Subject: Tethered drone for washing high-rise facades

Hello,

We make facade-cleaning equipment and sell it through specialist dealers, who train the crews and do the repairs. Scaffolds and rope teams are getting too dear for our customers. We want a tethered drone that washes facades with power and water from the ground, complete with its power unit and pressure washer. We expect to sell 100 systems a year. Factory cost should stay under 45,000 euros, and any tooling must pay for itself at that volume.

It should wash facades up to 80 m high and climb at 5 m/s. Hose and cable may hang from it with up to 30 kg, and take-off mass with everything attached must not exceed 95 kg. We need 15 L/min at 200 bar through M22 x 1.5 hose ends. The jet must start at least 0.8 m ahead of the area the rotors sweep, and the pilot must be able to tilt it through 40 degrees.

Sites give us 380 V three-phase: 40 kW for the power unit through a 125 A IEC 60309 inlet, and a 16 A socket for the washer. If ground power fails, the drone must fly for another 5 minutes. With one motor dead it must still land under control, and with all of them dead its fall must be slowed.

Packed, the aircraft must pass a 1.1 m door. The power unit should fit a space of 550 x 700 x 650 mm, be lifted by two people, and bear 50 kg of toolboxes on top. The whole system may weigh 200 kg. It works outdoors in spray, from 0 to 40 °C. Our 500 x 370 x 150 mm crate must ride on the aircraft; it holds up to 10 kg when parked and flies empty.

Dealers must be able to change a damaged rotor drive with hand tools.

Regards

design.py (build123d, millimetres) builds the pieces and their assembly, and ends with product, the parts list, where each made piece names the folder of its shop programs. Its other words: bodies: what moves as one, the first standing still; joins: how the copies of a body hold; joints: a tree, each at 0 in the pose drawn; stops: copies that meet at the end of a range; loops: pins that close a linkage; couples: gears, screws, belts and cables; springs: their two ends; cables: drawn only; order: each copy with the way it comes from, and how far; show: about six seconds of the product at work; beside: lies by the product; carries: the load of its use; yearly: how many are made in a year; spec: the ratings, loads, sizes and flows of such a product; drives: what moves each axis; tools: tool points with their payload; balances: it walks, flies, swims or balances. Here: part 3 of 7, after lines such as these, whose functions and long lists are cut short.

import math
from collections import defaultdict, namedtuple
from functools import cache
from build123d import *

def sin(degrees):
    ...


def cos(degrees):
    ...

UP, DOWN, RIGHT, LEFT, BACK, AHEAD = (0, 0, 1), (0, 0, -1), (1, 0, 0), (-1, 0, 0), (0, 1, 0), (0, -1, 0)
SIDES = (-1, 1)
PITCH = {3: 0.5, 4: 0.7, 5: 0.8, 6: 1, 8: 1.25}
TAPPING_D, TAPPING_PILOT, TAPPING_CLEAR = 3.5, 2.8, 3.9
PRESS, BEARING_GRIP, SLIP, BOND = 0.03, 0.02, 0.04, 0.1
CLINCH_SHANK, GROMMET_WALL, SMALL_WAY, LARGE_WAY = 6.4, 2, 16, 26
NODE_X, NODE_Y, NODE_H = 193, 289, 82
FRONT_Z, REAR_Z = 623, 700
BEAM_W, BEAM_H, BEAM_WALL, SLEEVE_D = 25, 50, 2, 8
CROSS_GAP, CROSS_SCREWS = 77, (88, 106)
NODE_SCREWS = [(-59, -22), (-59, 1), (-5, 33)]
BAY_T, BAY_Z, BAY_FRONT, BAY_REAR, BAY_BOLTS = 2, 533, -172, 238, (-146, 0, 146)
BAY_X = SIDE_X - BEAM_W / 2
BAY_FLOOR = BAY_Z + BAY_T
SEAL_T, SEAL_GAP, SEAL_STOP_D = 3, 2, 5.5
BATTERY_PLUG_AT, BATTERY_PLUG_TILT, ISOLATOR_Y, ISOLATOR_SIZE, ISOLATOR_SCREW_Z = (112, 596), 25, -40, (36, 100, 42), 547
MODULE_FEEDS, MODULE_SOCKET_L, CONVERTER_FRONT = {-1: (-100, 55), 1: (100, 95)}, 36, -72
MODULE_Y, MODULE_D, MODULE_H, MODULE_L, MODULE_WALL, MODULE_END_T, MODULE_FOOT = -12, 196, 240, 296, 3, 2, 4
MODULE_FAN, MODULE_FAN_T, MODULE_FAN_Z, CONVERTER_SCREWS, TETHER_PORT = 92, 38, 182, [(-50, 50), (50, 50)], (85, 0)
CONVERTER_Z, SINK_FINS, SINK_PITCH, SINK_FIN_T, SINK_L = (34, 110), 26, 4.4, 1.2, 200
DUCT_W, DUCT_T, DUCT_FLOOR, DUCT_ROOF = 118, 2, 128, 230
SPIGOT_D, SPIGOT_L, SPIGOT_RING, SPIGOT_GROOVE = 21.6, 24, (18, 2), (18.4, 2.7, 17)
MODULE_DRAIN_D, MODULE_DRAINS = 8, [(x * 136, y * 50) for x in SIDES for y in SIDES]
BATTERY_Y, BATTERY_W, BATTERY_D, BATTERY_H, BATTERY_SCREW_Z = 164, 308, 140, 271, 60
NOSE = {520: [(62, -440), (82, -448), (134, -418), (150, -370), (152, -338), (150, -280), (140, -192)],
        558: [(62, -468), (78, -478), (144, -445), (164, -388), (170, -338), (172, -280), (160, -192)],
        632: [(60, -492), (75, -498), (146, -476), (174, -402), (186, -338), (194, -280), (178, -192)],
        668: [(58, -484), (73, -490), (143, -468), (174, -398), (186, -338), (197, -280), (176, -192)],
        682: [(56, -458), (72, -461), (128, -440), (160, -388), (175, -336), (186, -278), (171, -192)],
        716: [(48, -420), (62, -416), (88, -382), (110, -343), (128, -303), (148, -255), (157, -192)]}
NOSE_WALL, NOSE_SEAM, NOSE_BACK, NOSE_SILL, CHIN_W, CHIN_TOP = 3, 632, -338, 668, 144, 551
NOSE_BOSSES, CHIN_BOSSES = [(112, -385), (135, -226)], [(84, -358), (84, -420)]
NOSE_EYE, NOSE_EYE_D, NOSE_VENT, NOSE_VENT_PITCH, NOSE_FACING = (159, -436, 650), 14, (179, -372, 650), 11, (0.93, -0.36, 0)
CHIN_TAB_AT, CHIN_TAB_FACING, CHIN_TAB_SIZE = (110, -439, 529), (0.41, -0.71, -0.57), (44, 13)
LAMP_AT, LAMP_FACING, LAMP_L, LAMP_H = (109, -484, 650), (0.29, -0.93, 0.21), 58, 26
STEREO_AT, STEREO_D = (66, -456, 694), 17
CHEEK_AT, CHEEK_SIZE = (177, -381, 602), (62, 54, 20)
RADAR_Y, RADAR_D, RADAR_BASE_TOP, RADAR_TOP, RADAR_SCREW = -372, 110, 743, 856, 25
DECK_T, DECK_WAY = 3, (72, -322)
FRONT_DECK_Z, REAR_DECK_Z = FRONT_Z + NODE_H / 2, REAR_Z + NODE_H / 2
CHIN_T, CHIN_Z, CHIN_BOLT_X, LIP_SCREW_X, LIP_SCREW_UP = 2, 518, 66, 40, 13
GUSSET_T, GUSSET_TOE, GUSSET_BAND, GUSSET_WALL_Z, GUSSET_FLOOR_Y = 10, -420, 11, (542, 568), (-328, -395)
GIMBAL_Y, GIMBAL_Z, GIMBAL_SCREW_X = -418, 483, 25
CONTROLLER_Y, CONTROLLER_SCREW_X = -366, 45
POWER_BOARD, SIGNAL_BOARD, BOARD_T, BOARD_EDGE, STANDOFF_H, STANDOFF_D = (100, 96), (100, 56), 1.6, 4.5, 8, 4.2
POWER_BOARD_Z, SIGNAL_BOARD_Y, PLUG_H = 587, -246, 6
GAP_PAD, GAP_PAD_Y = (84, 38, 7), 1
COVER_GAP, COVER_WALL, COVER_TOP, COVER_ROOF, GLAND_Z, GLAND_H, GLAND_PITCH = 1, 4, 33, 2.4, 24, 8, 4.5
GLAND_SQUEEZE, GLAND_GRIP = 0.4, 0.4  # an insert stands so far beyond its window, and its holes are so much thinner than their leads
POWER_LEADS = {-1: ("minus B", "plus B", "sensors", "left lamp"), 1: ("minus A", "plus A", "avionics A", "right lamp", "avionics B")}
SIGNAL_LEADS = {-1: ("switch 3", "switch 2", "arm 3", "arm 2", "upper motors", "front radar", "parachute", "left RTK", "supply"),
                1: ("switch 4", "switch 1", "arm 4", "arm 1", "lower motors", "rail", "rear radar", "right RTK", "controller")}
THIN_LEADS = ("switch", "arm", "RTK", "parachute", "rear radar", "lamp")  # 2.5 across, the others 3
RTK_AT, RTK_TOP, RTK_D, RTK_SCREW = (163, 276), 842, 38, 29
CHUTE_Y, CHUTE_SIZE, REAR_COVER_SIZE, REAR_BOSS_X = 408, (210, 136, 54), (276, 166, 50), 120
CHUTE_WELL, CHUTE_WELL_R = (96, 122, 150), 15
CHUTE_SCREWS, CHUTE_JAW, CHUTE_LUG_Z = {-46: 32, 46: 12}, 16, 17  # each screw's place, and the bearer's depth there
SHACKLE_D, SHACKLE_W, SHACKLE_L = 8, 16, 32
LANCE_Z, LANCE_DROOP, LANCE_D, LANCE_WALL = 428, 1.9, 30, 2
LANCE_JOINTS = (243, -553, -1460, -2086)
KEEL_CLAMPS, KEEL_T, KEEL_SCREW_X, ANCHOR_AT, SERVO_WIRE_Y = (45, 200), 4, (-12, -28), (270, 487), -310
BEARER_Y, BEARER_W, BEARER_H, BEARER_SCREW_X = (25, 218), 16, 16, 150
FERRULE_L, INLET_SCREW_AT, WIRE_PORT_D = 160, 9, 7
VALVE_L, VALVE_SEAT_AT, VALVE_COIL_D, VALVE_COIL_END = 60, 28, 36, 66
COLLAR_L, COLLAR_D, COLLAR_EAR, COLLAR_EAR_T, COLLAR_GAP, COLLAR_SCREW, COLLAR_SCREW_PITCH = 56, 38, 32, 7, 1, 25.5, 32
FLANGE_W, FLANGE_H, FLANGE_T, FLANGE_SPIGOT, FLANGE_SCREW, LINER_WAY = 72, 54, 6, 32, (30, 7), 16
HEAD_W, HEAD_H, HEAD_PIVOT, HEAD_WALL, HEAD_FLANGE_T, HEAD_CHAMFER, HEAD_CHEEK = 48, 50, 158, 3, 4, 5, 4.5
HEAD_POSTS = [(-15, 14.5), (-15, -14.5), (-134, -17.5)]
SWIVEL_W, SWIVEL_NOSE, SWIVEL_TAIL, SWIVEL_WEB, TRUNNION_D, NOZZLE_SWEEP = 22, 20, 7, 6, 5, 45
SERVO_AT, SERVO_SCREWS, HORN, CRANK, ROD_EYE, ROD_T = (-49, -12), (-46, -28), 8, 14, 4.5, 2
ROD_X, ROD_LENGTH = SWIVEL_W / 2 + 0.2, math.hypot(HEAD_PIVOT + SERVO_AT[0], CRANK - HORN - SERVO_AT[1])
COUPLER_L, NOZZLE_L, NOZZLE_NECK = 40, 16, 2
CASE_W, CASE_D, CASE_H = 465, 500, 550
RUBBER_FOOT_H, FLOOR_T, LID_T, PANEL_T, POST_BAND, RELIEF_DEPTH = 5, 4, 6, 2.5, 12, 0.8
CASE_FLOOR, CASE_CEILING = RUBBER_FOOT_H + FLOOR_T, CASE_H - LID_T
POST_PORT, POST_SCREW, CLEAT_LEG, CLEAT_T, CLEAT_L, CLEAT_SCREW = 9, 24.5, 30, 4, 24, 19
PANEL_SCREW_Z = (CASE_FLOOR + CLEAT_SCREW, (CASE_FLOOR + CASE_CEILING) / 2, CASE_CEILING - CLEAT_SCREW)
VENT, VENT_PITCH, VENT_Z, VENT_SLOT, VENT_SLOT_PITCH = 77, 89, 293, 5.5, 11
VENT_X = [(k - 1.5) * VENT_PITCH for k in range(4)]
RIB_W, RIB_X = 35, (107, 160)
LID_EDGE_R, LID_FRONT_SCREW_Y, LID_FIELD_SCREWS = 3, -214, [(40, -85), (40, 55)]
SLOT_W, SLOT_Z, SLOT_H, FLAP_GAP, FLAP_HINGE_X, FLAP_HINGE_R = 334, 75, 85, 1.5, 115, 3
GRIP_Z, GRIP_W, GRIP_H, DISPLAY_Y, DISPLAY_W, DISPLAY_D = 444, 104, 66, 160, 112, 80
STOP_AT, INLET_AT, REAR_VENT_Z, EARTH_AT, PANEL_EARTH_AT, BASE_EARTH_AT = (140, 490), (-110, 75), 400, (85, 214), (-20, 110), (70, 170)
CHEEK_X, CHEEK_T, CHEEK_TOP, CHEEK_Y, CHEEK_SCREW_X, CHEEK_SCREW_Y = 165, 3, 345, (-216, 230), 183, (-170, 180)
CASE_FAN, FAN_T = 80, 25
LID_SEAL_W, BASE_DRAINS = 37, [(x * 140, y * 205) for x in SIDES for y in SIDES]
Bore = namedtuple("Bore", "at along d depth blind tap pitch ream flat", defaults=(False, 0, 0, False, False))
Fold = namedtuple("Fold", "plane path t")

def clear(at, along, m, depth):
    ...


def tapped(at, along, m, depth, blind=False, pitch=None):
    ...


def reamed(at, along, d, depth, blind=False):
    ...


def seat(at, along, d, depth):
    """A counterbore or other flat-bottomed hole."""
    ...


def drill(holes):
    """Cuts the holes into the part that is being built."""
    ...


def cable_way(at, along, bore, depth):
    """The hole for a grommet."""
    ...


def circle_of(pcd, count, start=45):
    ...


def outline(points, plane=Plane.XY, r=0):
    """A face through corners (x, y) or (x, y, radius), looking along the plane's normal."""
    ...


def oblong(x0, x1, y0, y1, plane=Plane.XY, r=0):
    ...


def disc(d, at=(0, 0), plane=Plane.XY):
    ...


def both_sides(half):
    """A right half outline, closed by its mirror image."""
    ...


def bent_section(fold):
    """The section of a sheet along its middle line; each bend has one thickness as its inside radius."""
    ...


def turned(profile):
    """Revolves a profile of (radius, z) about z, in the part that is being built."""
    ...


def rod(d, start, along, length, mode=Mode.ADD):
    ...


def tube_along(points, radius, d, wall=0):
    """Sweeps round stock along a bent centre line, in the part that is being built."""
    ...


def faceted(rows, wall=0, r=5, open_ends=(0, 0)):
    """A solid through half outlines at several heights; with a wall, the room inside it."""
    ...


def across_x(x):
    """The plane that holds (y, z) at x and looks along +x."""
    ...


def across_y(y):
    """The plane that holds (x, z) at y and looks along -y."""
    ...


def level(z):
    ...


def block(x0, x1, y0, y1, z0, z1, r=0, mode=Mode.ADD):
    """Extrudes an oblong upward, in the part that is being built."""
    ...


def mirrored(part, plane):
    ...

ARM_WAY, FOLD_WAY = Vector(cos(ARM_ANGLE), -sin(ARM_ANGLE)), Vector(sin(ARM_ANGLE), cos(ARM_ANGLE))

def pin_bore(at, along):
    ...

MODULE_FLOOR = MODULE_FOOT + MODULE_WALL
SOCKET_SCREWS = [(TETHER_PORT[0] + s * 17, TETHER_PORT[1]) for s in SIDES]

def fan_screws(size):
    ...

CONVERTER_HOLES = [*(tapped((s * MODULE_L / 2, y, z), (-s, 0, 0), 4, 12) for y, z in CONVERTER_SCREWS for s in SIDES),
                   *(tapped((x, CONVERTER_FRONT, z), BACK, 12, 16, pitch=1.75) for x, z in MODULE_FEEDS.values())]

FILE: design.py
def make_converter():
    """Potted core under a tunnel heat sink, which leads all the air, and the spray in it, from fan to fan through its fins.
    The tether's socket plugs into the sealed boss below, so no 1000 V lead lies in the case."""
    with BuildPart() as core:
        block(-MODULE_L / 2, MODULE_L / 2, CONVERTER_FRONT, 80, *CONVERTER_Z)
        block(-MODULE_L / 2, MODULE_L / 2, -DUCT_W / 2 - DUCT_T, DUCT_W / 2 + DUCT_T, CONVERTER_Z[1], DUCT_ROOF + DUCT_T)
        block(-MODULE_L / 2, MODULE_L / 2, -DUCT_W / 2, DUCT_W / 2, DUCT_FLOOR, DUCT_ROOF, mode=Mode.SUBTRACT)
        with Locations((0, 0, DUCT_FLOOR)), GridLocations(0, SINK_PITCH, 1, SINK_FINS):
            Box(SINK_L, SINK_FIN_T, DUCT_ROOF - DUCT_FLOOR, align=(Align.CENTER, Align.CENTER, Align.MIN))
        boss = MODULE_FLOOR + 2
        rod(SPIGOT_D + 8, (*TETHER_PORT, boss), UP, CONVERTER_Z[0] - boss)
        drill([*CONVERTER_HOLES, seat((*TETHER_PORT, boss), UP, SPIGOT_D + 0.1, MODULE_FOOT + SPIGOT_L - boss)])
    return core.part


def fan_holes(size, deep=FAN_T):
    return [tapped((x, y, z), way, 4, 10) for x, y in fan_screws(size) for z, way in ((0, UP), (deep, DOWN))]


def fan_unit(size, deep=FAN_T):
    """It blows toward its struts, along -z."""
    with BuildPart() as fan:
        block(-size / 2, size / 2, -size / 2, size / 2, 0, deep, 5)
        rod(size - 4, (0, 0, 0), UP, deep, Mode.SUBTRACT)
        rod(size * 0.4, (0, 0, 1), UP, deep - 2)
        with Locations((0, 0, deep / 2)), PolarLocations(size * 0.32, 7):
            Box(size * 0.28, 22, 1.2, rotation=(40, 0, 0))
        with Locations((0, 0, 2)), PolarLocations(0, 2, 20, 180):
            Box(size - 1, 4, 2)
        drill(fan_holes(size, deep))
    return fan.part

def make_module_fan():
    return fan_unit(MODULE_FAN, MODULE_FAN_T)


def make_socket_seal():
    with BuildPart() as ring:
        Torus(sum(SPIGOT_RING) / 2, SPIGOT_RING[1] / 2)
    return ring.part


def make_tether_socket():
    """Keyed socket with the tether's plug in it."""
    r, (floor, wide, at) = SPIGOT_D / 2, SPIGOT_GROOVE
    with BuildPart() as socket:
        turned([(0, SPIGOT_L), (r - 1, SPIGOT_L), (r, SPIGOT_L - 1), (r, at + wide / 2), (floor / 2, at + wide / 2), (floor / 2, at - wide / 2), (r, at - wide / 2), (r, 0),
                (21, 0), (21, -2), (12, -2), (12, -34), (7, -52), (0, -52)])
        drill(clear((x - TETHER_PORT[0], y - TETHER_PORT[1], 0), DOWN, 3, 2) for x, y in SOCKET_SCREWS)
    return socket.part


BATTERY_HOLES = [tapped((s * (BAY_X - BAY_T), 0, BATTERY_SCREW_Z), (-s, 0, 0), 5, 12) for s in SIDES]


def handle_foot(side):
    """A dovetail that is moulded into the battery's lid."""
    return outline([(side * x, BATTERY_H - depth) for x, depth in ((58, 0), (68, 0), (72, 6), (54, 6))], Plane.XZ)


def make_battery():
    x, y = BATTERY_W / 2, BATTERY_D / 2
    with BuildPart() as battery:
        block(-x, x, -y, y, 4, BATTERY_H, 14)
        chamfer(battery.edges().group_by(Axis.Z)[-1], 6)
        for s in SIDES:
            block(s * 90, s * 130, 8 - y, y - 8, 0, 4, 4)
            rod(24, (s * x, 0, BATTERY_SCREW_Z), (s, 0, 0), BAY_X - BAY_T - x)
            extrude(handle_foot(s), 11, both=True, mode=Mode.SUBTRACT)
            drill([pin_bore((s * x, BATTERY_PLUG_AT[0] - BATTERY_Y, BATTERY_PLUG_AT[1] - BAY_FLOOR), (-s, 0, 0))])
        drill(BATTERY_HOLES)
    return battery.part


def make_battery_handle():
    with BuildPart() as handle:
        extrude(outline(both_sides([(70, BATTERY_H), (58, BATTERY_H + 40, 12)]), Plane.XZ), 11, both=True)
        extrude(outline(both_sides([(56, BATTERY_H), (49, BATTERY_H + 30, 8)]), Plane.XZ), 11, both=True, mode=Mode.SUBTRACT)
        extrude([handle_foot(s) for s in SIDES], 11, both=True)
    return handle.part


# ---------------------------------------------------------------- Nose and tail

DECK_SCREWS = [(s * (NODE_X + x), NODE_Y - y) for s in SIDES for x, y in NODE_SCREWS[:2]]
RADAR_SCREWS = [(x * RADAR_SCREW, y * RADAR_SCREW) for x in SIDES for y in SIDES]


def board_screws(size):
    return [(x * (size[0] / 2 - BOARD_EDGE), y * (size[1] / 2 - BOARD_EDGE)) for x in SIDES for y in SIDES]


FRONT_DECK_WAYS = [cable_way((x, y, 0), UP, LARGE_WAY, DECK_T) for x, y in both_sides([DECK_WAY, (84, SIGNAL_BOARD_Y)])]
FRONT_DECK_HOLES = [Bore((x, SIGNAL_BOARD_Y + y, 0), UP, STANDOFF_D, DECK_T) for x, y in board_screws(SIGNAL_BOARD)]


def make_front_deck():
    with BuildPart() as deck:
        extrude(outline(both_sides([(42, -432), (124, -396), (145, -335), (145, -209)]), r=8), DECK_T)
        drill(clear((x, -y, 0), UP, 6, DECK_T) for x, y in DECK_SCREWS)
        drill(clear((x, RADAR_Y + y, 0), UP, 4, DECK_T) for x, y in RADAR_SCREWS)
        drill(Bore((x, y, 0), UP, 4.2, DECK_T) for x, y in both_sides(NOSE_BOSSES))
        drill(FRONT_DECK_HOLES)
        drill([*FRONT_DECK_WAYS, Bore((0, RADAR_Y, 0), UP, LARGE_WAY, DECK_T)])
    return deck.part


RTK_SCREWS = [(0, s * RTK_SCREW) for s in SIDES]
REAR_DECK_HOLES = [tapped((s * RTK_AT[0], RTK_AT[1] + y, DECK_T), DOWN, 3, DECK_T) for s in SIDES for _, y in RTK_SCREWS]
REAR_DECK_WAYS = [cable_way((s * 108, 259, 0), UP, SMALL_WAY, DECK_T) for s in SIDES]
REAR_BOSSES = [(x * REAR_BOSS_X, y * 60) for x in SIDES for y in SIDES]


def make_rear_deck():
    with BuildPart() as deck:
        extrude(outline(both_sides([(185, 240), (185, 314), (140, 340), (140, CHUTE_Y + REAR_COVER_SIZE[1] / 2 + 2)]), r=10), DECK_T)
        block(-50, 50, 345, 470, 0, DECK_T, 15, Mode.SUBTRACT)
        drill([*REAR_DECK_HOLES, *(clear((x, y, 0), UP, 6, DECK_T) for x, y in DECK_SCREWS), *(clear((s * CHIN_BOLT_X, CHUTE_Y + y, 0), UP, 5, DECK_T) for s in SIDES for y in CHUTE_SCREWS)])
        for s in SIDES:
            block(s * CHIN_BOLT_X - GUSSET_T / 2 - 1, s * CHIN_BOLT_X + GUSSET_T / 2 + 1, NODE_Y - BEAM_W / 2 - 2, NODE_Y + BEAM_W / 2 + 5, 0, DECK_T, 2, Mode.SUBTRACT)
        drill([*(Bore((x, CHUTE_Y + y, 0), UP, 4.2, DECK_T) for x, y in REAR_BOSSES), *REAR_DECK_WAYS])
    return deck.part


CHIN_WALL_Y = -NODE_Y - BEAM_W / 2 - CHIN_T
AVIONICS_TRAY = Fold(Plane.YZ, [(CHIN_WALL_Y + CHIN_T / 2, FRONT_Z + 22), (CHIN_WALL_Y + CHIN_T / 2, CHIN_Z + CHIN_T / 2), (-447, CHIN_Z + CHIN_T / 2), (-468, CHIN_TOP - 4)], CHIN_T)
LIP_WAY = Vector(0, *AVIONICS_TRAY.path[-1]) - Vector(0, *AVIONICS_TRAY.path[-2])
LIP = Plane((0, *AVIONICS_TRAY.path[-2]), x_dir=RIGHT, z_dir=Vector(RIGHT).cross(LIP_WAY)).offset(CHIN_T / 2)
LIP_SCREWS = [LIP.from_local_coords((s * LIP_SCREW_X, LIP_SCREW_UP)) for s in SIDES]
AVIONICS_TRAY_WAY = (84, 582)
AVIONICS_TRAY_WAYS = [cable_way((s * AVIONICS_TRAY_WAY[0], CHIN_WALL_Y, AVIONICS_TRAY_WAY[1]), BACK, 10, CHIN_T) for s in SIDES]
AVIONICS_TRAY_HOLES = [Bore((x, CHIN_WALL_Y, POWER_BOARD_Z + z), BACK, STANDOFF_D, CHIN_T) for x, z in board_screws(POWER_BOARD)]


def make_avionics_tray():
    """Its floor and lip are the black chin under the nose."""
    with BuildPart() as tray:
        extrude(bent_section(AVIONICS_TRAY), 95, both=True)
        for s in SIDES:
            block(s * (CHIN_W / 2 - 1), s * 100, -480, -432, CHIN_Z, CHIN_TOP, mode=Mode.SUBTRACT)
            drill([clear((s * CHIN_BOLT_X, CHIN_WALL_Y, FRONT_Z), BACK, 5, CHIN_T), Bore((s * (NODE_X - max(CROSS_SCREWS)), CHIN_WALL_Y, FRONT_Z), BACK, 8, CHIN_T),  # room for a frame screw's tip
                   clear((s * GIMBAL_SCREW_X, GIMBAL_Y, CHIN_Z), UP, 4, CHIN_T), clear((s * CONTROLLER_SCREW_X, CONTROLLER_Y, CHIN_Z), UP, 4, CHIN_T)])
            drill([*(clear((s * CHIN_BOLT_X, CHIN_WALL_Y, z), BACK, 4, CHIN_T) for z in GUSSET_WALL_Z), *(clear((s * CHIN_BOLT_X, y, CHIN_Z), UP, 4, CHIN_T) for y in GUSSET_FLOOR_Y)])
        drill(Bore((x, y, CHIN_Z), UP, TAPPING_CLEAR, CHIN_T) for x, y in [*both_sides(CHIN_BOSSES), (0, GIMBAL_Y)])
        drill([*AVIONICS_TRAY_HOLES, *AVIONICS_TRAY_WAYS, *(clear(at, -LIP.z_dir, 4, CHIN_T) for at in LIP_SCREWS)])
    return tray.part


GUSSET_HOLES = [tapped((0, CHIN_WALL_Y, FRONT_Z), AHEAD, 5, 15, blind=True), *(tapped((0, CHIN_WALL_Y, z), AHEAD, 4, GUSSET_BAND) for z in GUSSET_WALL_Z),
                *(tapped((0, y, CHIN_Z + CHIN_T), UP, 4, GUSSET_BAND) for y in GUSSET_FLOOR_Y)]


def make_tray_gusset():
    """Makes the tray's floor, and the inertial unit on it, rigid with the cross beam."""
    back, floor, top = CHIN_WALL_Y, CHIN_Z + CHIN_T, FRONT_Z + 18
    window = [(back - GUSSET_BAND, floor + GUSSET_BAND), (GUSSET_TOE + 8, floor + GUSSET_BAND), (back - 32, top - 30), (back - GUSSET_BAND, top - 30)]
    with BuildPart() as gusset:
        extrude(outline([(back, floor + 4), (back, top), (back - 16, top, 4), (GUSSET_TOE, floor + 20, 4), (GUSSET_TOE, floor), (back - 4, floor)], Plane.YZ), GUSSET_T / 2, both=True)
        extrude(outline(window, Plane.YZ, 3), GUSSET_T, both=True, mode=Mode.SUBTRACT)
        drill(GUSSET_HOLES)
    return gusset.part


# A board, its seal and its cover stand on a sheet whose far face is z = 0.
def bare_board(size):
    with BuildPart() as board:
        block(-size[0] / 2, size[0] / 2, -size[1] / 2, size[1] / 2, 0, BOARD_T)
        drill(Bore((x, y, 0), UP, 3.2, BOARD_T) for x, y in board_screws(size))
    return board.part


def make_power_board():
    return bare_board(POWER_BOARD)


def make_signal_board():
    return bare_board(SIGNAL_BOARD)


def round_board(size, gap, z):
    return oblong(-size[0] / 2 - gap, size[0] / 2 + gap, -size[1] / 2 - gap, size[1] / 2 + gap, level(z), gap + 0.5)


def gland_window(count, plane, grow=0):
    return stadium((count - 1) * GLAND_PITCH + GLAND_H + 2 * grow, GLAND_H + 2 * grow, plane)


def gland_holes(count):
    return [(k - (count - 1) / 2) * GLAND_PITCH for k in range(count)]


def gland_plane(size, side):
    return Plane((side * (size[0] / 2 + COVER_GAP + COVER_WALL), 0, GLAND_Z), x_dir=BACK, z_dir=(side, 0, 0))


def board_cover(size, leads, sheet):
    """Its four columns clamp the board on the standoffs, which leaves the seal under its rim squeezed by a third."""
    rim, board_top = sheet + SEAL_GAP, STANDOFF_H + BOARD_T
    with BuildPart() as cover:
        extrude(round_board(size, COVER_GAP + COVER_WALL, rim), COVER_TOP - rim)
        extrude(round_board(size, COVER_GAP, rim), COVER_TOP - COVER_ROOF - rim, mode=Mode.SUBTRACT)
        for x, y in board_screws(size):
            rod(7, (x, y, board_top), UP, COVER_TOP - board_top)
            drill([clear((x, y, COVER_TOP), DOWN, 3, COVER_TOP - board_top)])
        for side, names in leads.items():
            extrude(gland_window(len(names), gland_plane(size, side)), -COVER_WALL, mode=Mode.SUBTRACT)
    return cover.part


def make_power_cover():
    return board_cover(POWER_BOARD, POWER_LEADS, CHIN_T)


def make_signal_cover():
    return board_cover(SIGNAL_BOARD, SIGNAL_LEADS, DECK_T)


def board_seal(size):
    with BuildPart() as seal:
        extrude(round_board(size, COVER_GAP + COVER_WALL + 0.5, 0), SEAL_T)
        extrude(round_board(size, COVER_GAP - 0.5, 0), SEAL_T, mode=Mode.SUBTRACT)
    return seal.part


def make_power_seal():
    return board_seal(POWER_BOARD)


def make_gap_pad():
    """Squeezed between tray and power board, within the converters' rows of pins; it takes their heat to the tray."""
    wide, high, thick = GAP_PAD
    with BuildPart() as pad:
        block(-wide / 2, wide / 2, -high / 2, high / 2, 0, thick)
    return pad.part


def make_signal_seal():
    return board_seal(SIGNAL_BOARD)


def make_gland(leads):
    """Split rubber insert, as moulded; it is closed round the leads after their plugs have passed the window, which squeezes it onto them by a fifth."""
    count, sizes = len(leads), [2.5 if any(word in name for word in THIN_LEADS) else 3 for name in leads]
    with BuildPart() as gland:
        extrude(gland_window(count, level(0), 1.5), 1.5)
        extrude(gland_window(count, level(0), GLAND_SQUEEZE), -COVER_WALL)
        extrude(gland_window(count, level(-COVER_WALL), 0.9), -1)
        drill(Bore((x, 0, 1.5), DOWN, d - GLAND_GRIP, COVER_WALL + 2.5) for x, d in zip(gland_holes(count), sizes))
    return gland.part


def nose_shell():
    """The whole skin of the nose, open to the rear, in the part that is being built."""
    add(faceted(NOSE))
    add(faceted({z: [*row[:-1], (row[-1][0] - 4, row[-1][1] + 20)] for z, row in NOSE.items()}, NOSE_WALL), mode=Mode.SUBTRACT)


def skin_plane(side, at, out):
    """On the skin of the nose, with x level."""
    return Plane((side * at[0], *at[1:]), x_dir=(-out[1], side * out[0], 0), z_dir=(side * out[0], *out[1:]))


def lamp_plane(side):
    return skin_plane(side, LAMP_AT, LAMP_FACING)


def stadium(length, height, plane):
    return oblong(-length / 2, length / 2, -height / 2, height / 2, plane, height / 2)


def screw_boss(x, y, z, height, mode=Mode.ADD):
    """A boss for a tapping screw from below, in the part that is being built."""
    rod(10, (x, y, z), UP, height, mode)
    drill([seat((x, y, z), UP, TAPPING_PILOT, 13)])


def make_nose_cover():
    """Upper half of the nose, with the seats of the lamps and the stereo cameras."""
    foot = FRONT_DECK_Z + DECK_T
    with BuildPart() as cover:
        nose_shell()
        for x, y in both_sides(NOSE_BOSSES):
            add(Solid.make_cylinder(5, max(NOSE) - foot, Plane((x, y, foot))) & faceted(NOSE, NOSE_WALL / 2))
            drill([seat((x, y, foot), UP, TAPPING_PILOT, 13)])
        split(bisect_by=level(NOSE_SEAM + 0.2))
        block(-210, 210, NOSE_BACK, -180, NOSE_SEAM, foot, mode=Mode.SUBTRACT)
        for s in SIDES:
            block(s * 150, s * 210, NOSE_BACK, -180, NOSE_SEAM, NOSE_SILL, mode=Mode.SUBTRACT)
            extrude(Plane((s * NODE_X, -NODE_Y, NOSE_SEAM), x_dir=(s * ARM_WAY.X, ARM_WAY.Y, 0), z_dir=UP) * oblong(-6, 40, -38, 38, r=4), 52, mode=Mode.SUBTRACT)
            extrude(stadium(LAMP_L + 7, LAMP_H + 6, lamp_plane(s).offset(2)), -10)
            extrude(stadium(LAMP_L + 0.2, LAMP_H + 0.2, lamp_plane(s).offset(5)), -20, mode=Mode.SUBTRACT)
            eye, vent = (skin_plane(s, at, NOSE_FACING) for at in (NOSE_EYE, NOSE_VENT))
            extrude(disc(NOSE_EYE_D, plane=eye.offset(2.5)), -4)
            extrude(disc(NOSE_EYE_D - 6, plane=eye.offset(2.5)), -1.5, mode=Mode.SUBTRACT)
            extrude([oblong(k * NOSE_VENT_PITCH - 2, k * NOSE_VENT_PITCH + 2, -9, 9, vent, 1.9) for k in (-1, 0, 1)], 12, both=True, mode=Mode.SUBTRACT)
            rod(STEREO_D + 10, (s * STEREO_AT[0], *STEREO_AT[1:]), BACK, 42)
            rod(STEREO_D + 0.2, (s * STEREO_AT[0], STEREO_AT[1] - 10, STEREO_AT[2]), BACK, 60, Mode.SUBTRACT)
        rod(RADAR_D + 3, (0, RADAR_Y, foot), UP, 60, Mode.SUBTRACT)
    return cover.part


def make_chin_cover():
    """Lower half of the nose; it slides onto the avionics tray from the front."""
    with BuildPart() as cover:
        nose_shell()
        split(bisect_by=level(NOSE_SEAM), keep=Keep.BOTTOM)
        split(bisect_by=across_y(NOSE_BACK - 0.2))
        extrude(outline(both_sides([(CHIN_W / 2, CHIN_Z - 5), (CHIN_W / 2, CHIN_TOP, 2)]), across_y(NOSE_BACK)), 200, mode=Mode.SUBTRACT)
        for x, y in both_sides(CHIN_BOSSES):
            screw_boss(x, y, min(NOSE), 16)
        for s in SIDES:
            extrude(stadium(*CHIN_TAB_SIZE, skin_plane(s, CHIN_TAB_AT, CHIN_TAB_FACING).offset(2)), -3.5)
            pad = Plane((s * CHEEK_AT[0], *CHEEK_AT[1:]), x_dir=BACK, z_dir=(-s, 0, 0))
            add(Solid.extrude(oblong(-CHEEK_SIZE[0] / 2, CHEEK_SIZE[0] / 2, -CHEEK_SIZE[1] / 2, CHEEK_SIZE[1] / 2, pad, 14), pad.z_dir * 26) - faceted(NOSE, NOSE_WALL / 2))
            add(Solid.extrude(oblong(-CHEEK_SIZE[0] / 2 - 3, CHEEK_SIZE[0] / 2 + 3, -CHEEK_SIZE[1] / 2 - 2, CHEEK_SIZE[1] / 2 + 2, pad.offset(-6), 14), pad.z_dir * 8.5) & faceted(NOSE, NOSE_WALL / 4))
            extrude(oblong(-CHEEK_SIZE[0] / 2 - 0.3, CHEEK_SIZE[0] / 2 + 0.3, -CHEEK_SIZE[1] / 2 - 0.3, CHEEK_SIZE[1] / 2 + 0.3, pad, 14), -20, mode=Mode.SUBTRACT)
    return cover.part


def make_cheek_cap():
    long, high, out = CHEEK_SIZE
    with BuildPart() as cap:
        block(-long / 2, long / 2, -high / 2, high / 2, 0, out, 14)
        fillet(cap.edges().group_by(Axis.Z)[-1], 9)
    return cap.part


def make_twin_lamp():
    with BuildPart() as lamp:
        extrude(stadium(LAMP_L, LAMP_H, level(3)), -14)
        drill(seat((s * (LAMP_L - LAMP_H) / 2, 0, 3), DOWN, 20, 2) for s in SIDES)
    return lamp.part


def make_lamp_lens():
    with BuildPart() as lens:
        turned([(0, 1), (9.9, 1), (9.9, 3), (6, 5, 8), (0, 5)])
    return lens.part


def make_stereo_camera():
    with BuildPart() as camera:
        turned([(0, -30), (STEREO_D / 2, -30), (STEREO_D / 2, 1), (6, 1), (5, -1), (0, 0)])
    return camera.part


RADAR_HOLES = [tapped((x, y, 0), UP, 4, 10) for x, y in RADAR_SCREWS]
RADAR_BASE_H = RADAR_BASE_TOP - FRONT_DECK_Z - DECK_T


def make_radar_base():
    with BuildPart() as base:
        extrude(disc(RADAR_D), RADAR_BASE_H)
        drill(RADAR_HOLES)
    return base.part


def make_radome():
    top = RADAR_TOP - RADAR_BASE_TOP
    with BuildPart() as dome:
        turned([(0, 0), (RADAR_D / 2 + 1, 0), (RADAR_D / 2, top, 5), (0, top)])
    return dome.part


GIMBAL_DROP = CHIN_Z - GIMBAL_Z
GIMBAL_HOLES = [tapped((s * GIMBAL_SCREW_X, 0, GIMBAL_DROP), DOWN, 4, 7) for s in SIDES]


def make_gimbal_yoke():
    with BuildPart() as yoke:
        block(-42, 30, -20, 20, GIMBAL_DROP - 8, GIMBAL_DROP, 5)
        rod(44, (-42, 0, 0), RIGHT, 20)
        block(-42, -26, -14, 14, 0, GIMBAL_DROP - 4)
        extrude(outline([(-11, -11, 10), (11, -11, 10), (14, GIMBAL_DROP - 4), (-14, GIMBAL_DROP - 4)], across_x(20)), 6)
        drill([*GIMBAL_HOLES, seat((-22, 0, 0), LEFT, 10.1, 6), seat((20, 0, 0), RIGHT, 10.1, 4)])
    return yoke.part


def make_pilot_camera():
    with BuildPart() as camera:
        extrude(oblong(-17, 17, -17, 17, across_x(-21.8), 9), 41.6)
        rod(10, (-27.8, 0, 0), RIGHT, 51.6)
        rod(25, (0, 0, 0), AHEAD, 23)
        drill([seat((0, -23, 0), BACK, 15, 2)])
    return camera.part


CONTROLLER_HOLES = [tapped((s * CONTROLLER_SCREW_X, 0, 0), UP, 4, 8) for s in SIDES]


def make_flight_controller():
    """Avionics module with its radio, on two dampers."""
    with BuildPart() as unit:
        block(-58, 58, -28, 28, 4, 22, 6)
        for s in SIDES:
            rod(16, (s * CONTROLLER_SCREW_X, 0, 0), UP, 4)
        with Locations((0, 0, 24)), GridLocations(8, 0, 9, 1):
            Box(2, 46, 6)
        drill(CONTROLLER_HOLES)
    return unit.part


def make_rtk_antenna():
    top = RTK_TOP - REAR_DECK_Z - DECK_T
    with BuildPart() as antenna:
        turned([(0, 0), (23, 0), (23, 8), (RTK_D / 2 + 1, top - 42), (RTK_D / 2, top - 40), (RTK_D / 2 - 0.5, top, 4), (0, top)])
        block(-6, 6, -RTK_SCREW - 5, RTK_SCREW + 5, 0, 3.5, 5)
        drill(clear((x, y, 0), UP, 3, 3.5) for x, y in RTK_SCREWS)
    return antenna.part


CHUTE_HOLES = [tapped((s * CHIN_BOLT_X, y, 0), UP, 5, 12) for s in SIDES for y in CHUTE_SCREWS]
CHUTE_BEARER_HOLES = [tapped((0, NODE_Y + BEAM_W / 2, -NODE_H / 2), BACK, 5, 17, blind=True), Bore((GUSSET_T / 2, NODE_Y, CHUTE_LUG_Z), LEFT, SHACKLE_D + 0.3, GUSSET_T),
                      *(clear((0, CHUTE_Y + y, 0), DOWN, 5, depth) for y, depth in CHUTE_SCREWS.items())]


def make_parachute_bearer():
    """Its jaws hook round the rear cross beam, under the lug that takes the opening shock; its tail carries deck and parachute."""
    front, back, top, under = NODE_Y - BEAM_W / 2, NODE_Y + BEAM_W / 2, (BEAM_H - NODE_H) / 2 + 0.15, -(BEAM_H + NODE_H) / 2 - 0.15
    seats = [(CHUTE_Y + y + run, -depth, 3) for y, depth in CHUTE_SCREWS.items() for run in (-11, 11)]
    with BuildPart() as bearer:
        extrude(outline([(front, under - CHUTE_JAW, 4), (back + 26, under - CHUTE_JAW, 10), *seats, (seats[-1][0], 0, 1), (back, 0, 3),
                         (back, CHUTE_LUG_Z + BEAM_W / 2, 12), (front, CHUTE_LUG_Z + BEAM_W / 2, 12), (front, top, 1), (back, top), (back, under), (front, under, 1)], Plane.YZ), GUSSET_T / 2, both=True)
        for z in (top, under):
            extrude(disc(6, (back, z), Plane.YZ), GUSSET_T, both=True, mode=Mode.SUBTRACT)  # relief for the beam's corners
        drill(CHUTE_BEARER_HOLES)
    return bearer.part


def make_shackle_bow():
    """The pin lies along x, and screws into the eye on -x."""
    leg = (SHACKLE_W + SHACKLE_D) / 2
    with BuildPart() as bow:
        tube_along([(-leg, 0, 0), (-leg, 0, SHACKLE_L + SHACKLE_D), (leg, 0, SHACKLE_L + SHACKLE_D), (leg, 0, 0)], leg - 1, SHACKLE_D - 0.2)
        for s in SIDES:
            rod(2 * SHACKLE_D, (s * SHACKLE_W / 2, 0, 0), (s, 0, 0), SHACKLE_D)
            rod(SHACKLE_D + 0.2 * (s > 0), (s * SHACKLE_W / 2, 0, 0), (s, 0, 0), SHACKLE_D, Mode.SUBTRACT)
    return bow.part


def make_parachute():
    (wide, deep, high), (well_wide, well_deep, drop) = CHUTE_SIZE, CHUTE_WELL
    with BuildPart() as case:
        block(-wide / 2, wide / 2, -deep / 2, deep / 2, 0, high, 20)
        chamfer(case.edges().group_by(Axis.Z)[-1], 3)
        block(-well_wide / 2, well_wide / 2, -well_deep / 2, well_deep / 2, -drop, 0, CHUTE_WELL_R)  # hangs through the deck's window
        drill(CHUTE_HOLES)
    return case.part


def make_rear_cover():
    """Fairing round the parachute, whose lid stands in its opening."""
    wide, deep, high = REAR_COVER_SIZE
    with BuildPart() as cover:
        loft([oblong(-wide / 2, wide / 2, -deep / 2, deep / 2, r=16), oblong(8 - wide / 2, wide / 2 - 8, 6 - deep / 2, deep / 2 - 6, level(high), 16)])
        loft([oblong(3 - wide / 2, wide / 2 - 3, 3 - deep / 2, deep / 2 - 3, r=13), oblong(11 - wide / 2, wide / 2 - 11, 9 - deep / 2, deep / 2 - 9, level(high - 3), 13)], mode=Mode.SUBTRACT)
        block(-CHUTE_SIZE[0] / 2 - 1, CHUTE_SIZE[0] / 2 + 1, -CHUTE_SIZE[1] / 2 - 1, CHUTE_SIZE[1] / 2 + 1, 0, high, 21, Mode.SUBTRACT)
        for x, y in REAR_BOSSES:
            screw_boss(x, y, 0, high - 1)
    return cover.part


# ---------------------------------------------------------------- Lance: y along it, the nozzle toward -y

LANCE = Pos(0, 0, LANCE_Z) * Rot(X=LANCE_DROOP)
KEEL_FACE = COLLAR_GAP / 2 + COLLAR_EAR_T
KEEL_TOP, KEEL_SCREWS, BEARER_L = BAY_Z - BEARER_H, [(x, y) for x in KEEL_SCREW_X for y in BEARER_Y], 2 * BEARER_SCREW_X + 12
KEEL = Fold(Plane.XZ, [(KEEL_FACE + KEEL_T / 2, 440), (KEEL_FACE + KEEL_T / 2, KEEL_TOP - KEEL_T / 2), (KEEL_SCREW_X[1] - 8, KEEL_TOP - KEEL_T / 2)], KEEL_T)
BEARER_HOLES = [tapped((x, 0, BEARER_H / 2), DOWN, 5, BEARER_H) for x in (-BEARER_SCREW_X, *KEEL_SCREW_X, BEARER_SCREW_X)]


def make_keel_bearer():
    """Takes the lance and the tethers across the floor of the bay to its walls."""
    with BuildPart() as bearer:
        Box(BEARER_L, BEARER_W, BEARER_H)
        drill(BEARER_HOLES)
    return bearer.part


def make_lance_keel():
    """Hangs the lance under the two bearers; its tail carries the hose's anchor, from which the hose hangs plumb behind the crate."""
    front, rear, tail = KEEL_CLAMPS[0] - COLLAR_L / 2 - 4, KEEL_CLAMPS[1] + COLLAR_L / 2 + 4, ANCHOR_AT[0] + 16
    edge = [tuple((LANCE * Pos(0, y, COLLAR_D / 2 + 0.3)).position)[1:] for y in (front, rear)]
    with BuildPart() as keel:
        extrude(bent_section(KEEL), tail + 5, both=True)
        extrude(outline([(*edge[0], 4), (*edge[1], 4), (tail, ANCHOR_AT[1] - 16, 8), (tail, BAY_Z), (edge[0][0], BAY_Z)], Plane.YZ), 40, both=True, mode=Mode.INTERSECT)
        extrude(oblong(90, 165, 466, 492, Plane.YZ, 12), 40, both=True, mode=Mode.SUBTRACT)
        drill([*(clear((x, y, KEEL_TOP), DOWN, 5, KEEL_T) for x, y in KEEL_SCREWS), clear((KEEL_FACE, *ANCHOR_AT), RIGHT, 8, KEEL_T)])
        drill(clear(tuple((LANCE * Pos(KEEL_FACE, y + s * COLLAR_SCREW_PITCH / 2, COLLAR_SCREW)).position), RIGHT, 5, KEEL_T) for y in KEEL_CLAMPS for s in SIDES)
    return keel.part


def make_tether_anchor():
    """Eye bolt M8."""
    with BuildPart() as eye:
        turned([(0, -16), (3.4, -16), (4, -15.4), (4, 0), (10, 0), (8, 6), (0, 6)])
        Torus(14, 4, rotation=(90, 0, 0), align=(Align.CENTER, Align.MIN, Align.CENTER))
    return eye.part


@cache
def collar_section():
    """Half a ring with two ears, as (x, z)."""
    with BuildSketch(Plane.XZ) as section:
        Circle(COLLAR_D / 2)
        add(oblong(COLLAR_GAP / 2, KEEL_FACE, -COLLAR_EAR, COLLAR_EAR, r=1))
        Circle(LANCE_D / 2, mode=Mode.SUBTRACT)
        add(oblong(-COLLAR_D, COLLAR_GAP / 2, -COLLAR_D, COLLAR_D), mode=Mode.SUBTRACT)
    return section.sketch.face()


COLLAR_HOLES = [kind((KEEL_FACE, s * COLLAR_SCREW_PITCH / 2, z), LEFT, 5, COLLAR_EAR_T) for s in SIDES for kind, z in ((clear, COLLAR_SCREW), (tapped, -COLLAR_SCREW))]


def make_collar_half():
    section = collar_section()
    with BuildPart() as half:
        extrude(section, COLLAR_L / 2, both=True)
        drill(COLLAR_HOLES)
    return half.part


def lance_tube(section):
    length = LANCE_JOINTS[section] - LANCE_JOINTS[section + 1]
    with BuildPart() as tube:
        rod(LANCE_D, (0, 0, 0), AHEAD, length)
        rod(LANCE_D - 2 * LANCE_WALL, (0, 0, 0), AHEAD, length, Mode.SUBTRACT)
        if section == 0:
            rod(WIRE_PORT_D, (0, SERVO_WIRE_Y - LANCE_JOINTS[0], 0), UP, LANCE_D, Mode.SUBTRACT)
            drill([clear((-LANCE_D / 2, -INLET_SCREW_AT, 0), RIGHT, 3, LANCE_D)])
    return tube.part


def make_lance_root_tube():
    return lance_tube(0)


def make_lance_middle_tube():
    return lance_tube(1)


def make_lance_front_tube():
    return lance_tube(2)


SPIGOT_R = (LANCE_D - 2 * LANCE_WALL - BOND) / 2
# The hose screws onto M22 x 1.5 and seals with its 14 mm spigot; the liner screws into M10 x 1 and seals in the 8 mm waterway.
HOSE_SPIGOT_D, HOSE_SPIGOT_L, LINER_STUD_D, LINER_STUD_L, LINER_SPIGOT_L, LINER_HEX, LINER_TAIL = 14, 10, 10, 16, 10, 12, 18
HOSE_THREAD, HOSE_PITCH, INLET_COLLAR, INLET_THREAD = 22, 1.5, 8, 16
INLET = [(4, -30), (SPIGOT_R - 1, -30), (SPIGOT_R, -29), (SPIGOT_R, 0), (LANCE_D / 2, 0), (LANCE_D / 2, INLET_COLLAR), (9.7, INLET_COLLAR), (9.7, INLET_COLLAR + 4),
         (HOSE_THREAD / 2, INLET_COLLAR + 4), (HOSE_THREAD / 2, INLET_COLLAR + INLET_THREAD - 1.2), (9.8, INLET_COLLAR + INLET_THREAD),
         (HOSE_SPIGOT_D / 2 + 0.6, INLET_COLLAR + INLET_THREAD), (HOSE_SPIGOT_D / 2, INLET_COLLAR + INLET_THREAD - 1.5), (HOSE_SPIGOT_D / 2, INLET_COLLAR + 5), (4, INLET_COLLAR + 5)]
INLET_HOLES = [tapped((0, 0, INLET[0][1]), UP, LINER_STUD_D, LINER_STUD_L + 1.5, True, 1),
               *(tapped((s * SPIGOT_R, 0, -INLET_SCREW_AT), (-s, 0, 0), 3, 4.8, True) for s in SIDES)]


def make_lance_ferrule():
    """Bonded in one tube of the lance; the next tube slides over it."""
    return make_ring(2 * (SPIGOT_R - LANCE_WALL), 2 * SPIGOT_R, FERRULE_L)


def make_lance_inlet():
    with BuildPart() as inlet:
        turned(INLET)
        drill(INLET_HOLES)
    return inlet.part


def make_hose_nut():
    """Its spigot carries an O-ring."""
    spigot = (HOSE_SPIGOT_D - SLIP) / 2
    with BuildPart() as nut:
        turned([(HOSE_THREAD / 2, -11), (15, -11), (17, -8), (17, 14), (11, 22), (8, 48), (4, 48), (4, -HOSE_SPIGOT_L), (spigot, -HOSE_SPIGOT_L), (spigot, 0), (HOSE_THREAD / 2, 0)])
    return nut.part


def make_water_valve():
    """Shut by its spring, opened by its coil; its nut and its nipple are the hose's own."""
    spigot, male, start = (HOSE_SPIGOT_D - SLIP) / 2, HOSE_THREAD / 2, VALVE_L - 14
    with BuildPart() as valve:
        turned([(male, -11), (15, -11), (15, 6), (17, 8), (17, start), (male, start), (male, VALVE_L - 1), (male - 1, VALVE_L), (HOSE_SPIGOT_D / 2, VALVE_L), (HOSE_SPIGOT_D / 2, VALVE_L - HOSE_SPIGOT_L - 1),
                (4, VALVE_L - HOSE_SPIGOT_L - 1), (4, -HOSE_SPIGOT_L), (spigot, -HOSE_SPIGOT_L), (spigot, 0), (male, 0)])
        rod(20, (-8, 0, VALVE_SEAT_AT), LEFT, 14)
        rod(VALVE_COIL_D, (-22, 0, VALVE_SEAT_AT), LEFT, VALVE_COIL_END - 22)
    return valve.part


FLANGE_SCREWS = [(x * FLANGE_SCREW[0], y * FLANGE_SCREW[1]) for x in SIDES for y in SIDES]
FLANGE_HOLES = [Bore((0, 0, FLANGE_T + FLANGE_SPIGOT), DOWN, LINER_WAY + 3, FLANGE_T + FLANGE_SPIGOT), *(tapped((x, y, 0), UP, 4, FLANGE_T) for x, y in FLANGE_SCREWS)]


def make_head_flange():
    with BuildPart() as flange:
        block(-FLANGE_W / 2, FLANGE_W / 2, -FLANGE_H / 2, FLANGE_H / 2, 0, FLANGE_T, 24)
        rod(2 * SPIGOT_R, (0, 0, FLANGE_T), UP, FLANGE_SPIGOT)
        drill(FLANGE_HOLES)
    return flange.part


def head_body(wall):
    """The fork's body on +x, or with a wall the room inside it."""
    high, start = HEAD_H / 2 - wall, -8 if wall else 0
    with BuildPart() as body:
        extrude(outline([(start, -high), (start, high), (-HEAD_PIVOT - high, high, high), (-HEAD_PIVOT - high, -high, high)], Plane.YZ), HEAD_W / 2 - wall)
        chamfer(body.faces().sort_by(Axis.X)[-1].edges().filter_by(lambda e: e.center().Y < start - 1), HEAD_CHAMFER - 0.6 * wall)
    return body.part

def head_half(screw_side):
    """The right half of the nozzle head, from the flange's face."""
    wide, high, inner = HEAD_W / 2, HEAD_H / 2, HEAD_W / 2 - HEAD_WALL
    outer, room = head_body(0), head_body(HEAD_WALL)
    with BuildPart() as half:
        add(outer)
        add(Solid.make_cone(high - 0.3, high - 6, HEAD_CHEEK + HEAD_CHAMFER + 1, Plane((wide - HEAD_CHAMFER - 1, -HEAD_PIVOT, 0), z_dir=RIGHT)))
        extrude(outline([(0, 1 - FLANGE_H / 2), (FLANGE_W / 2 - 1, 1 - FLANGE_H / 2, 23), (FLANGE_W / 2 - 1, FLANGE_H / 2 - 1, 23), (0, FLANGE_H / 2 - 1)], Plane.XZ), HEAD_FLANGE_T)
        add(room, mode=Mode.SUBTRACT)
        rod(13, (ROD_X, -HEAD_PIVOT, 0), RIGHT, inner - SWIVEL_W / 2)
        for y, z in HEAD_POSTS:
            rod(10.6, (0, y, z), RIGHT, inner + 0.1)
            drill([Bore((0, y, z), RIGHT, TAPPING_CLEAR, 4), seat((4, y, z), RIGHT, 7.2, wide)] if screw_side else [seat((0, y, z), RIGHT, TAPPING_PILOT, 14)])
        block(-SWIVEL_W / 2 - 0.6, SWIVEL_W / 2 + 0.6, -HEAD_PIVOT - HEAD_H, 12 - HEAD_PIVOT, high - HEAD_WALL - 8, HEAD_H, 5, Mode.SUBTRACT)
        block(-SWIVEL_W / 2 - 0.6, SWIVEL_W / 2 + 0.6, -HEAD_PIVOT - HEAD_H, -HEAD_PIVOT - 7, -HEAD_H, HEAD_H, 2, Mode.SUBTRACT)
        block(-13, 13, -128, -34, 0, HEAD_H, 12.9, Mode.SUBTRACT)
        rod(LINER_WAY, (0, 0, 0), AHEAD, 10, Mode.SUBTRACT)
        drill([seat((SWIVEL_W / 2, -HEAD_PIVOT, 0), RIGHT, TRUNNION_D + 0.2, 11), *(clear((x, 0, z), AHEAD, 4, HEAD_FLANGE_T) for x, z in FLANGE_SCREWS if x > 0)])
        if not screw_side:
            drill(clear((inner, y, SERVO_AT[1]), RIGHT, 3, HEAD_WALL) for y in SERVO_SCREWS)
    return half.part


def make_head_right():
    return head_half(True)


def make_head_left():
    return mirrored(head_half(False), Plane.YZ)


SWIVEL_SLOT, LINER_SEAT = LINER_HEX + 0.2, SWIVEL_WEB - SWIVEL_NOSE
SWIVEL_HOLES = [Bore((0, LINER_SEAT, 0), AHEAD, LINER_STUD_D + 0.2, SWIVEL_WEB), reamed((SWIVEL_W / 2, 0, 0), LEFT, TRUNNION_D - PRESS, SWIVEL_W),
                tapped((SWIVEL_W / 2, 0, CRANK), LEFT, 3, (SWIVEL_W - SWIVEL_SLOT) / 2)]


def make_nozzle_swivel():
    """A yoke whose slot holds the liner's end by its hexagon, so that the liner bends close to the pivot; the coupler clamps both."""
    with BuildPart() as swivel:
        extrude(outline([(-SWIVEL_NOSE, -10, 1), (SWIVEL_TAIL, -10, 3), (SWIVEL_TAIL, 10, 8), (4, CRANK + 4, 3), (-4, CRANK + 4, 3), (-7, 10, 3.5), (-SWIVEL_NOSE, 10, 1)], Plane.YZ), SWIVEL_W / 2, both=True)
        block(-SWIVEL_SLOT / 2, SWIVEL_SLOT / 2, LINER_SEAT, SWIVEL_TAIL, -HEAD_H, HEAD_H, mode=Mode.SUBTRACT)
        drill(SWIVEL_HOLES)
    return swivel.part


def horn_angle(tilt):
    """Where the servo stands for a tilt of the nozzle."""
    y, z = HEAD_PIVOT + SERVO_AT[0] + CRANK * sin(tilt), CRANK * cos(tilt) - SERVO_AT[1]
    reach = math.hypot(y, z)
    return round(math.degrees(math.atan2(y, z) - math.acos((HORN ** 2 + reach ** 2 - ROD_LENGTH ** 2) / (2 * HORN * reach))), 1)


HORN_RANGE = [horn_angle(s * NOZZLE_SWEEP / 2) for s in SIDES]
ROD_HOLES = [reamed((x, 0, ROD_T), DOWN, ROD_EYE, ROD_T) for x in (0, ROD_LENGTH)]
ROD_BUSH = (3.2, ROD_EYE - SLIP, ROD_T + 0.4)


def make_rod_bush():
    return make_ring(*ROD_BUSH)


def make_push_rod():
    with BuildPart() as link:
        block(-4.5, ROD_LENGTH + 4.5, -4.5, 4.5, 0, ROD_T, 4.5)
        drill(ROD_HOLES)
    return link.part


SERVO_BACK, SERVO_H = HEAD_WALL - HEAD_W / 2, 27
SERVO_HOLES = [tapped((SERVO_BACK, y - SERVO_AT[0], 0), RIGHT, 3, 6) for y in SERVO_SCREWS]
HORN_HOLES = [tapped((SWIVEL_W / 2, 0, HORN), LEFT, 3, 4.5)]


def make_nozzle_servo():
    with BuildPart() as case:
        extrude(oblong(-7, 27, -6.5, 6.5, across_x(SERVO_BACK), 2), SERVO_H)
        drill([*SERVO_HOLES, seat((SERVO_BACK + SERVO_H, 0, 0), LEFT, 6.1, 5)])
    return case.part


def make_servo_horn():
    with BuildPart() as horn:
        rod(6, (SERVO_BACK + SERVO_H - 4.9, 0, 0), RIGHT, 8)
        extrude(oblong(-4, 4, -4, HORN + 4, across_x(SWIVEL_W / 2), 4), -4.5)
        drill(HORN_HOLES)
    return horn.part


def make_quick_coupler():
    """Socket for a 1/4 inch quick plug."""
    thread, seal = LINER_STUD_L - SWIVEL_WEB + 1.5, LINER_STUD_L - SWIVEL_WEB + LINER_SPIGOT_L + 0.5
    with BuildPart() as coupler:
        extrude(outline(circle_of(19.6, 6, 0)), 9)
        rod(16, (0, 0, 0), UP, 9, Mode.SUBTRACT)
        turned([(LINER_STUD_D / 2, 0), (8.2, 0), (8.2, 9), (8, 9), (8, 16), (9.5, 17), (9.5, 26), (8.8, 27), (9.5, 28), (9.5, COUPLER_L - 1), (8.5, COUPLER_L), (5.9, COUPLER_L),
                (5.9, 33), (5.5, 32), (5.9, 31), (5.9, 22), (2.5, 22), (2.5, seal), (4, seal), (4, thread), (LINER_STUD_D / 2, thread)])
    return coupler.part


def make_nozzle():
    """Flat jet on a 1/4 inch quick plug."""
    with BuildPart() as jet:
        turned([(2.5, 22 - COUPLER_L), (5.4, 22 - COUPLER_L), (5.88, 24 - COUPLER_L), (5.88, -9.2), (5.3, -8), (5.88, -6.8), (5.88, 0), (7, 0), (7, NOZZLE_NECK), (4.5, NOZZLE_NECK), (4.5, NOZZLE_L - 1), (0.7, NOZZLE_L - 1), (0.7, NOZZLE_L - 4), (2.5, NOZZLE_L - 7)])
    return jet.part


def make_nozzle_cap():
    with BuildPart() as cap:
        rod(18, (0, 0, NOZZLE_NECK), UP, NOZZLE_L - NOZZLE_NECK)
        extrude(outline(circle_of(26, 6, 30), level(NOZZLE_L - 7), 4), 7)
        rod(9, (0, 0, NOZZLE_NECK), UP, NOZZLE_L, Mode.SUBTRACT)
    return cap.part


def make_liner_end():
    """Crimped on the liner; its spigot carries an O-ring."""
    stud, spigot, tip = LINER_STUD_D / 2, 4 - SLIP / 2, -LINER_STUD_L - LINER_SPIGOT_L
    with BuildPart() as end:
        turned([(0, tip), (spigot, tip), (spigot, -LINER_STUD_L), (stud, -LINER_STUD_L), (stud, 0), (5.2, 0), (5.2, LINER_TAIL), (0, LINER_TAIL)])
        extrude(outline(circle_of(LINER_HEX / cos(30), 6, 30)), 4)
        rod(4, (0, 0, tip), UP, LINER_TAIL - tip, Mode.SUBTRACT)
    return end.part

# ---------------------------------------------------------------- Ground station: a panel lies flat, its outer face on top at z = 0, y as the height

POST_SECTION = [(0, 0, 8), (POST_BAND, 0), (POST_BAND, PANEL_T), (33, PANEL_T), (33, PANEL_T + 4.5), (16, PANEL_T + 4.5, 1), (16, 16, 4),
                (PANEL_T + 4.5, 16, 1), (PANEL_T + 4.5, 33), (PANEL_T, 33), (PANEL_T, POST_BAND), (0, POST_BAND)]
POST_HOLES = [*(tapped((POST_PORT, POST_PORT, z), way, 6, 16) for z, way in ((CASE_FLOOR, UP), (CASE_CEILING, DOWN))),
              *(tapped((POST_SCREW, PANEL_T, z), BACK, 4, 4.5) for z in PANEL_SCREW_Z), *(tapped((PANEL_T, POST_SCREW, z), RIGHT, 4, 4.5) for z in PANEL_SCREW_Z)]


def post_section():
    return outline(POST_SECTION) - disc(6 - PITCH[6], (POST_PORT, POST_PORT))


def make_corner_post():
    with BuildPart() as post:
        extrude(Pos(0, 0, CASE_FLOOR) * post_section(), CASE_CEILING - CASE_FLOOR)
        drill(POST_HOLES)
    return post.part


CLEAT_HOLES = [tapped((0, CLEAT_SCREW, 0), UP, 4, CLEAT_T), tapped((0, 0, CLEAT_SCREW), BACK, 4, CLEAT_T)]


def make_panel_cleat():
    with BuildPart() as cleat:
        extrude(outline([(0, 0), (CLEAT_LEG, 0), (CLEAT_LEG, CLEAT_T), (CLEAT_T, CLEAT_T), (CLEAT_T, CLEAT_LEG), (0, CLEAT_LEG)], Plane.YZ), CLEAT_L / 2, both=True)
        drill(CLEAT_HOLES)
    return cleat.part


POST_SCREWS = [(x * (CASE_W / 2 - POST_PORT), y * (CASE_D / 2 - POST_PORT)) for x in SIDES for y in SIDES]
CLEAT_SCREWS = [p for s in SIDES for p in ((0, s * (CASE_D / 2 - PANEL_T - CLEAT_SCREW)), (s * (CASE_W / 2 - PANEL_T - CLEAT_SCREW), 0))]
CHEEK_SCREWS = [(s * CHEEK_SCREW_X, y) for s in SIDES for y in CHEEK_SCREW_Y]


def case_holes(thickness):
    return [*(clear((x, y, 0), DOWN, 6, thickness) for x, y in POST_SCREWS), *(clear((x, y, 0), DOWN, 4, thickness) for x, y in CLEAT_SCREWS)]


def case_plate(thickness):
    """The outline and screw holes of the base or the lid, in the part that is being built."""
    block(-CASE_W / 2, CASE_W / 2, -CASE_D / 2, CASE_D / 2, -thickness, 0, 8)
    drill(case_holes(thickness))


def make_station_base():
    with BuildPart() as base:
        case_plate(FLOOR_T)
        drill(clear((x, y, 0), DOWN, 5, FLOOR_T) for x, y in [*CHEEK_SCREWS, BASE_EARTH_AT])
        drill(Bore((x, y, 0), DOWN, MODULE_DRAIN_D, FLOOR_T) for x, y in BASE_DRAINS)
    return base.part


def ribs(places, low, high):
    for x in places:
        block(x - RIB_W / 2, x + RIB_W / 2, low, high, -RELIEF_DEPTH, 0, RIB_W / 2, Mode.SUBTRACT)


LID_HOLES = [*(tapped((s * x, LID_FRONT_SCREW_Y, 0), DOWN, 4, LID_T) for s in SIDES for x in RIB_X), *(tapped((x, y, -RELIEF_DEPTH), DOWN, 4, LID_T - RELIEF_DEPTH) for x, y in both_sides(LID_FIELD_SCREWS))]


def make_station_lid():
    with BuildPart() as lid:
        case_plate(LID_T)
        fillet(lid.faces().sort_by(Axis.Z)[-1].outer_wire().edges(), LID_EDGE_R)
        block(-DISPLAY_W / 2, DISPLAY_W / 2, DISPLAY_Y - DISPLAY_D / 2, DISPLAY_Y + DISPLAY_D / 2, -LID_T, 0, 4, Mode.SUBTRACT)
        ribs([s * x for s in SIDES for x in RIB_X], -190, 190)
        block(-74, 74, -190, 90, -RELIEF_DEPTH, 0, RIB_W / 2, Mode.SUBTRACT)
        drill(LID_HOLES)
    return lid.part


WALLS = [(Rot(Z=90 * k), *((CASE_W, CASE_D), (CASE_D, CASE_W))[k % 2]) for k in range(4)]


def make_lid_seal():
    """Closed-cell foam, cut out for posts and cleats; the panels' upper edges squeeze it by a third."""
    half = [(POST_BAND, -1), (POST_BAND, PANEL_T), (33.5, PANEL_T), (33.5, PANEL_T + 5), (16.5, PANEL_T + 5)]
    post = outline([(-1, -1), *half, (16.5, 16.5), *(p[::-1] for p in half[::-1])])
    cleat = oblong(-CLEAT_L / 2 - 0.5, CLEAT_L / 2 + 0.5, PANEL_T, PANEL_T + CLEAT_LEG + 0.5)
    with BuildPart() as seal:
        block(-CASE_W / 2, CASE_W / 2, -CASE_D / 2, CASE_D / 2, 0, SEAL_T)
        block(LID_SEAL_W - CASE_W / 2, CASE_W / 2 - LID_SEAL_W, LID_SEAL_W - CASE_D / 2, CASE_D / 2 - LID_SEAL_W, 0, SEAL_T, 5, Mode.SUBTRACT)
        for turn, span, depth in WALLS:
            extrude([turn * Pos(-span / 2, -depth / 2, 0) * post, turn * Pos(0, -depth / 2, 0) * cleat], SEAL_T, mode=Mode.SUBTRACT)
    return seal.part


def panel_screws(span):
    return [*((s * (span / 2 - POST_SCREW), z) for s in SIDES for z in PANEL_SCREW_Z), (0, PANEL_SCREW_Z[0]), (0, PANEL_SCREW_Z[-1])]


def panel(span):
    """A panel between two posts, in the part that is being built."""
    half = span / 2 - POST_BAND - 0.5
    block(-half, half, CASE_FLOOR + 0.5, CASE_CEILING - SEAL_GAP, -PANEL_T, 0, 2)
    drill(clear((x, z, 0), DOWN, 4, PANEL_T) for x, z in panel_screws(span))


def vents(height):
    """Four square fields of slanted slots, in the part that is being built."""
    reach = (VENT - VENT_SLOT) * cos(45)
    slots = [stadium(2 * (reach - abs(k) * VENT_SLOT_PITCH) + VENT_SLOT, VENT_SLOT, Plane(Pos(x, height, 0) * Rot(Z=-45) * Pos(0, k * VENT_SLOT_PITCH, 0))) for x in VENT_X for k in range(-4, 5)]
    extrude(slots, -PANEL_T, mode=Mode.SUBTRACT)


HINGE_SCREW_X = [s * FLAP_HINGE_X + k * 14 for s in SIDES for k in SIDES]
HINGE_SCREW_OFFSET = 13
FRONT_PANEL_HOLES = [clear((x, SLOT_Z - HINGE_SCREW_OFFSET, 0), DOWN, 3, PANEL_T) for x in HINGE_SCREW_X]
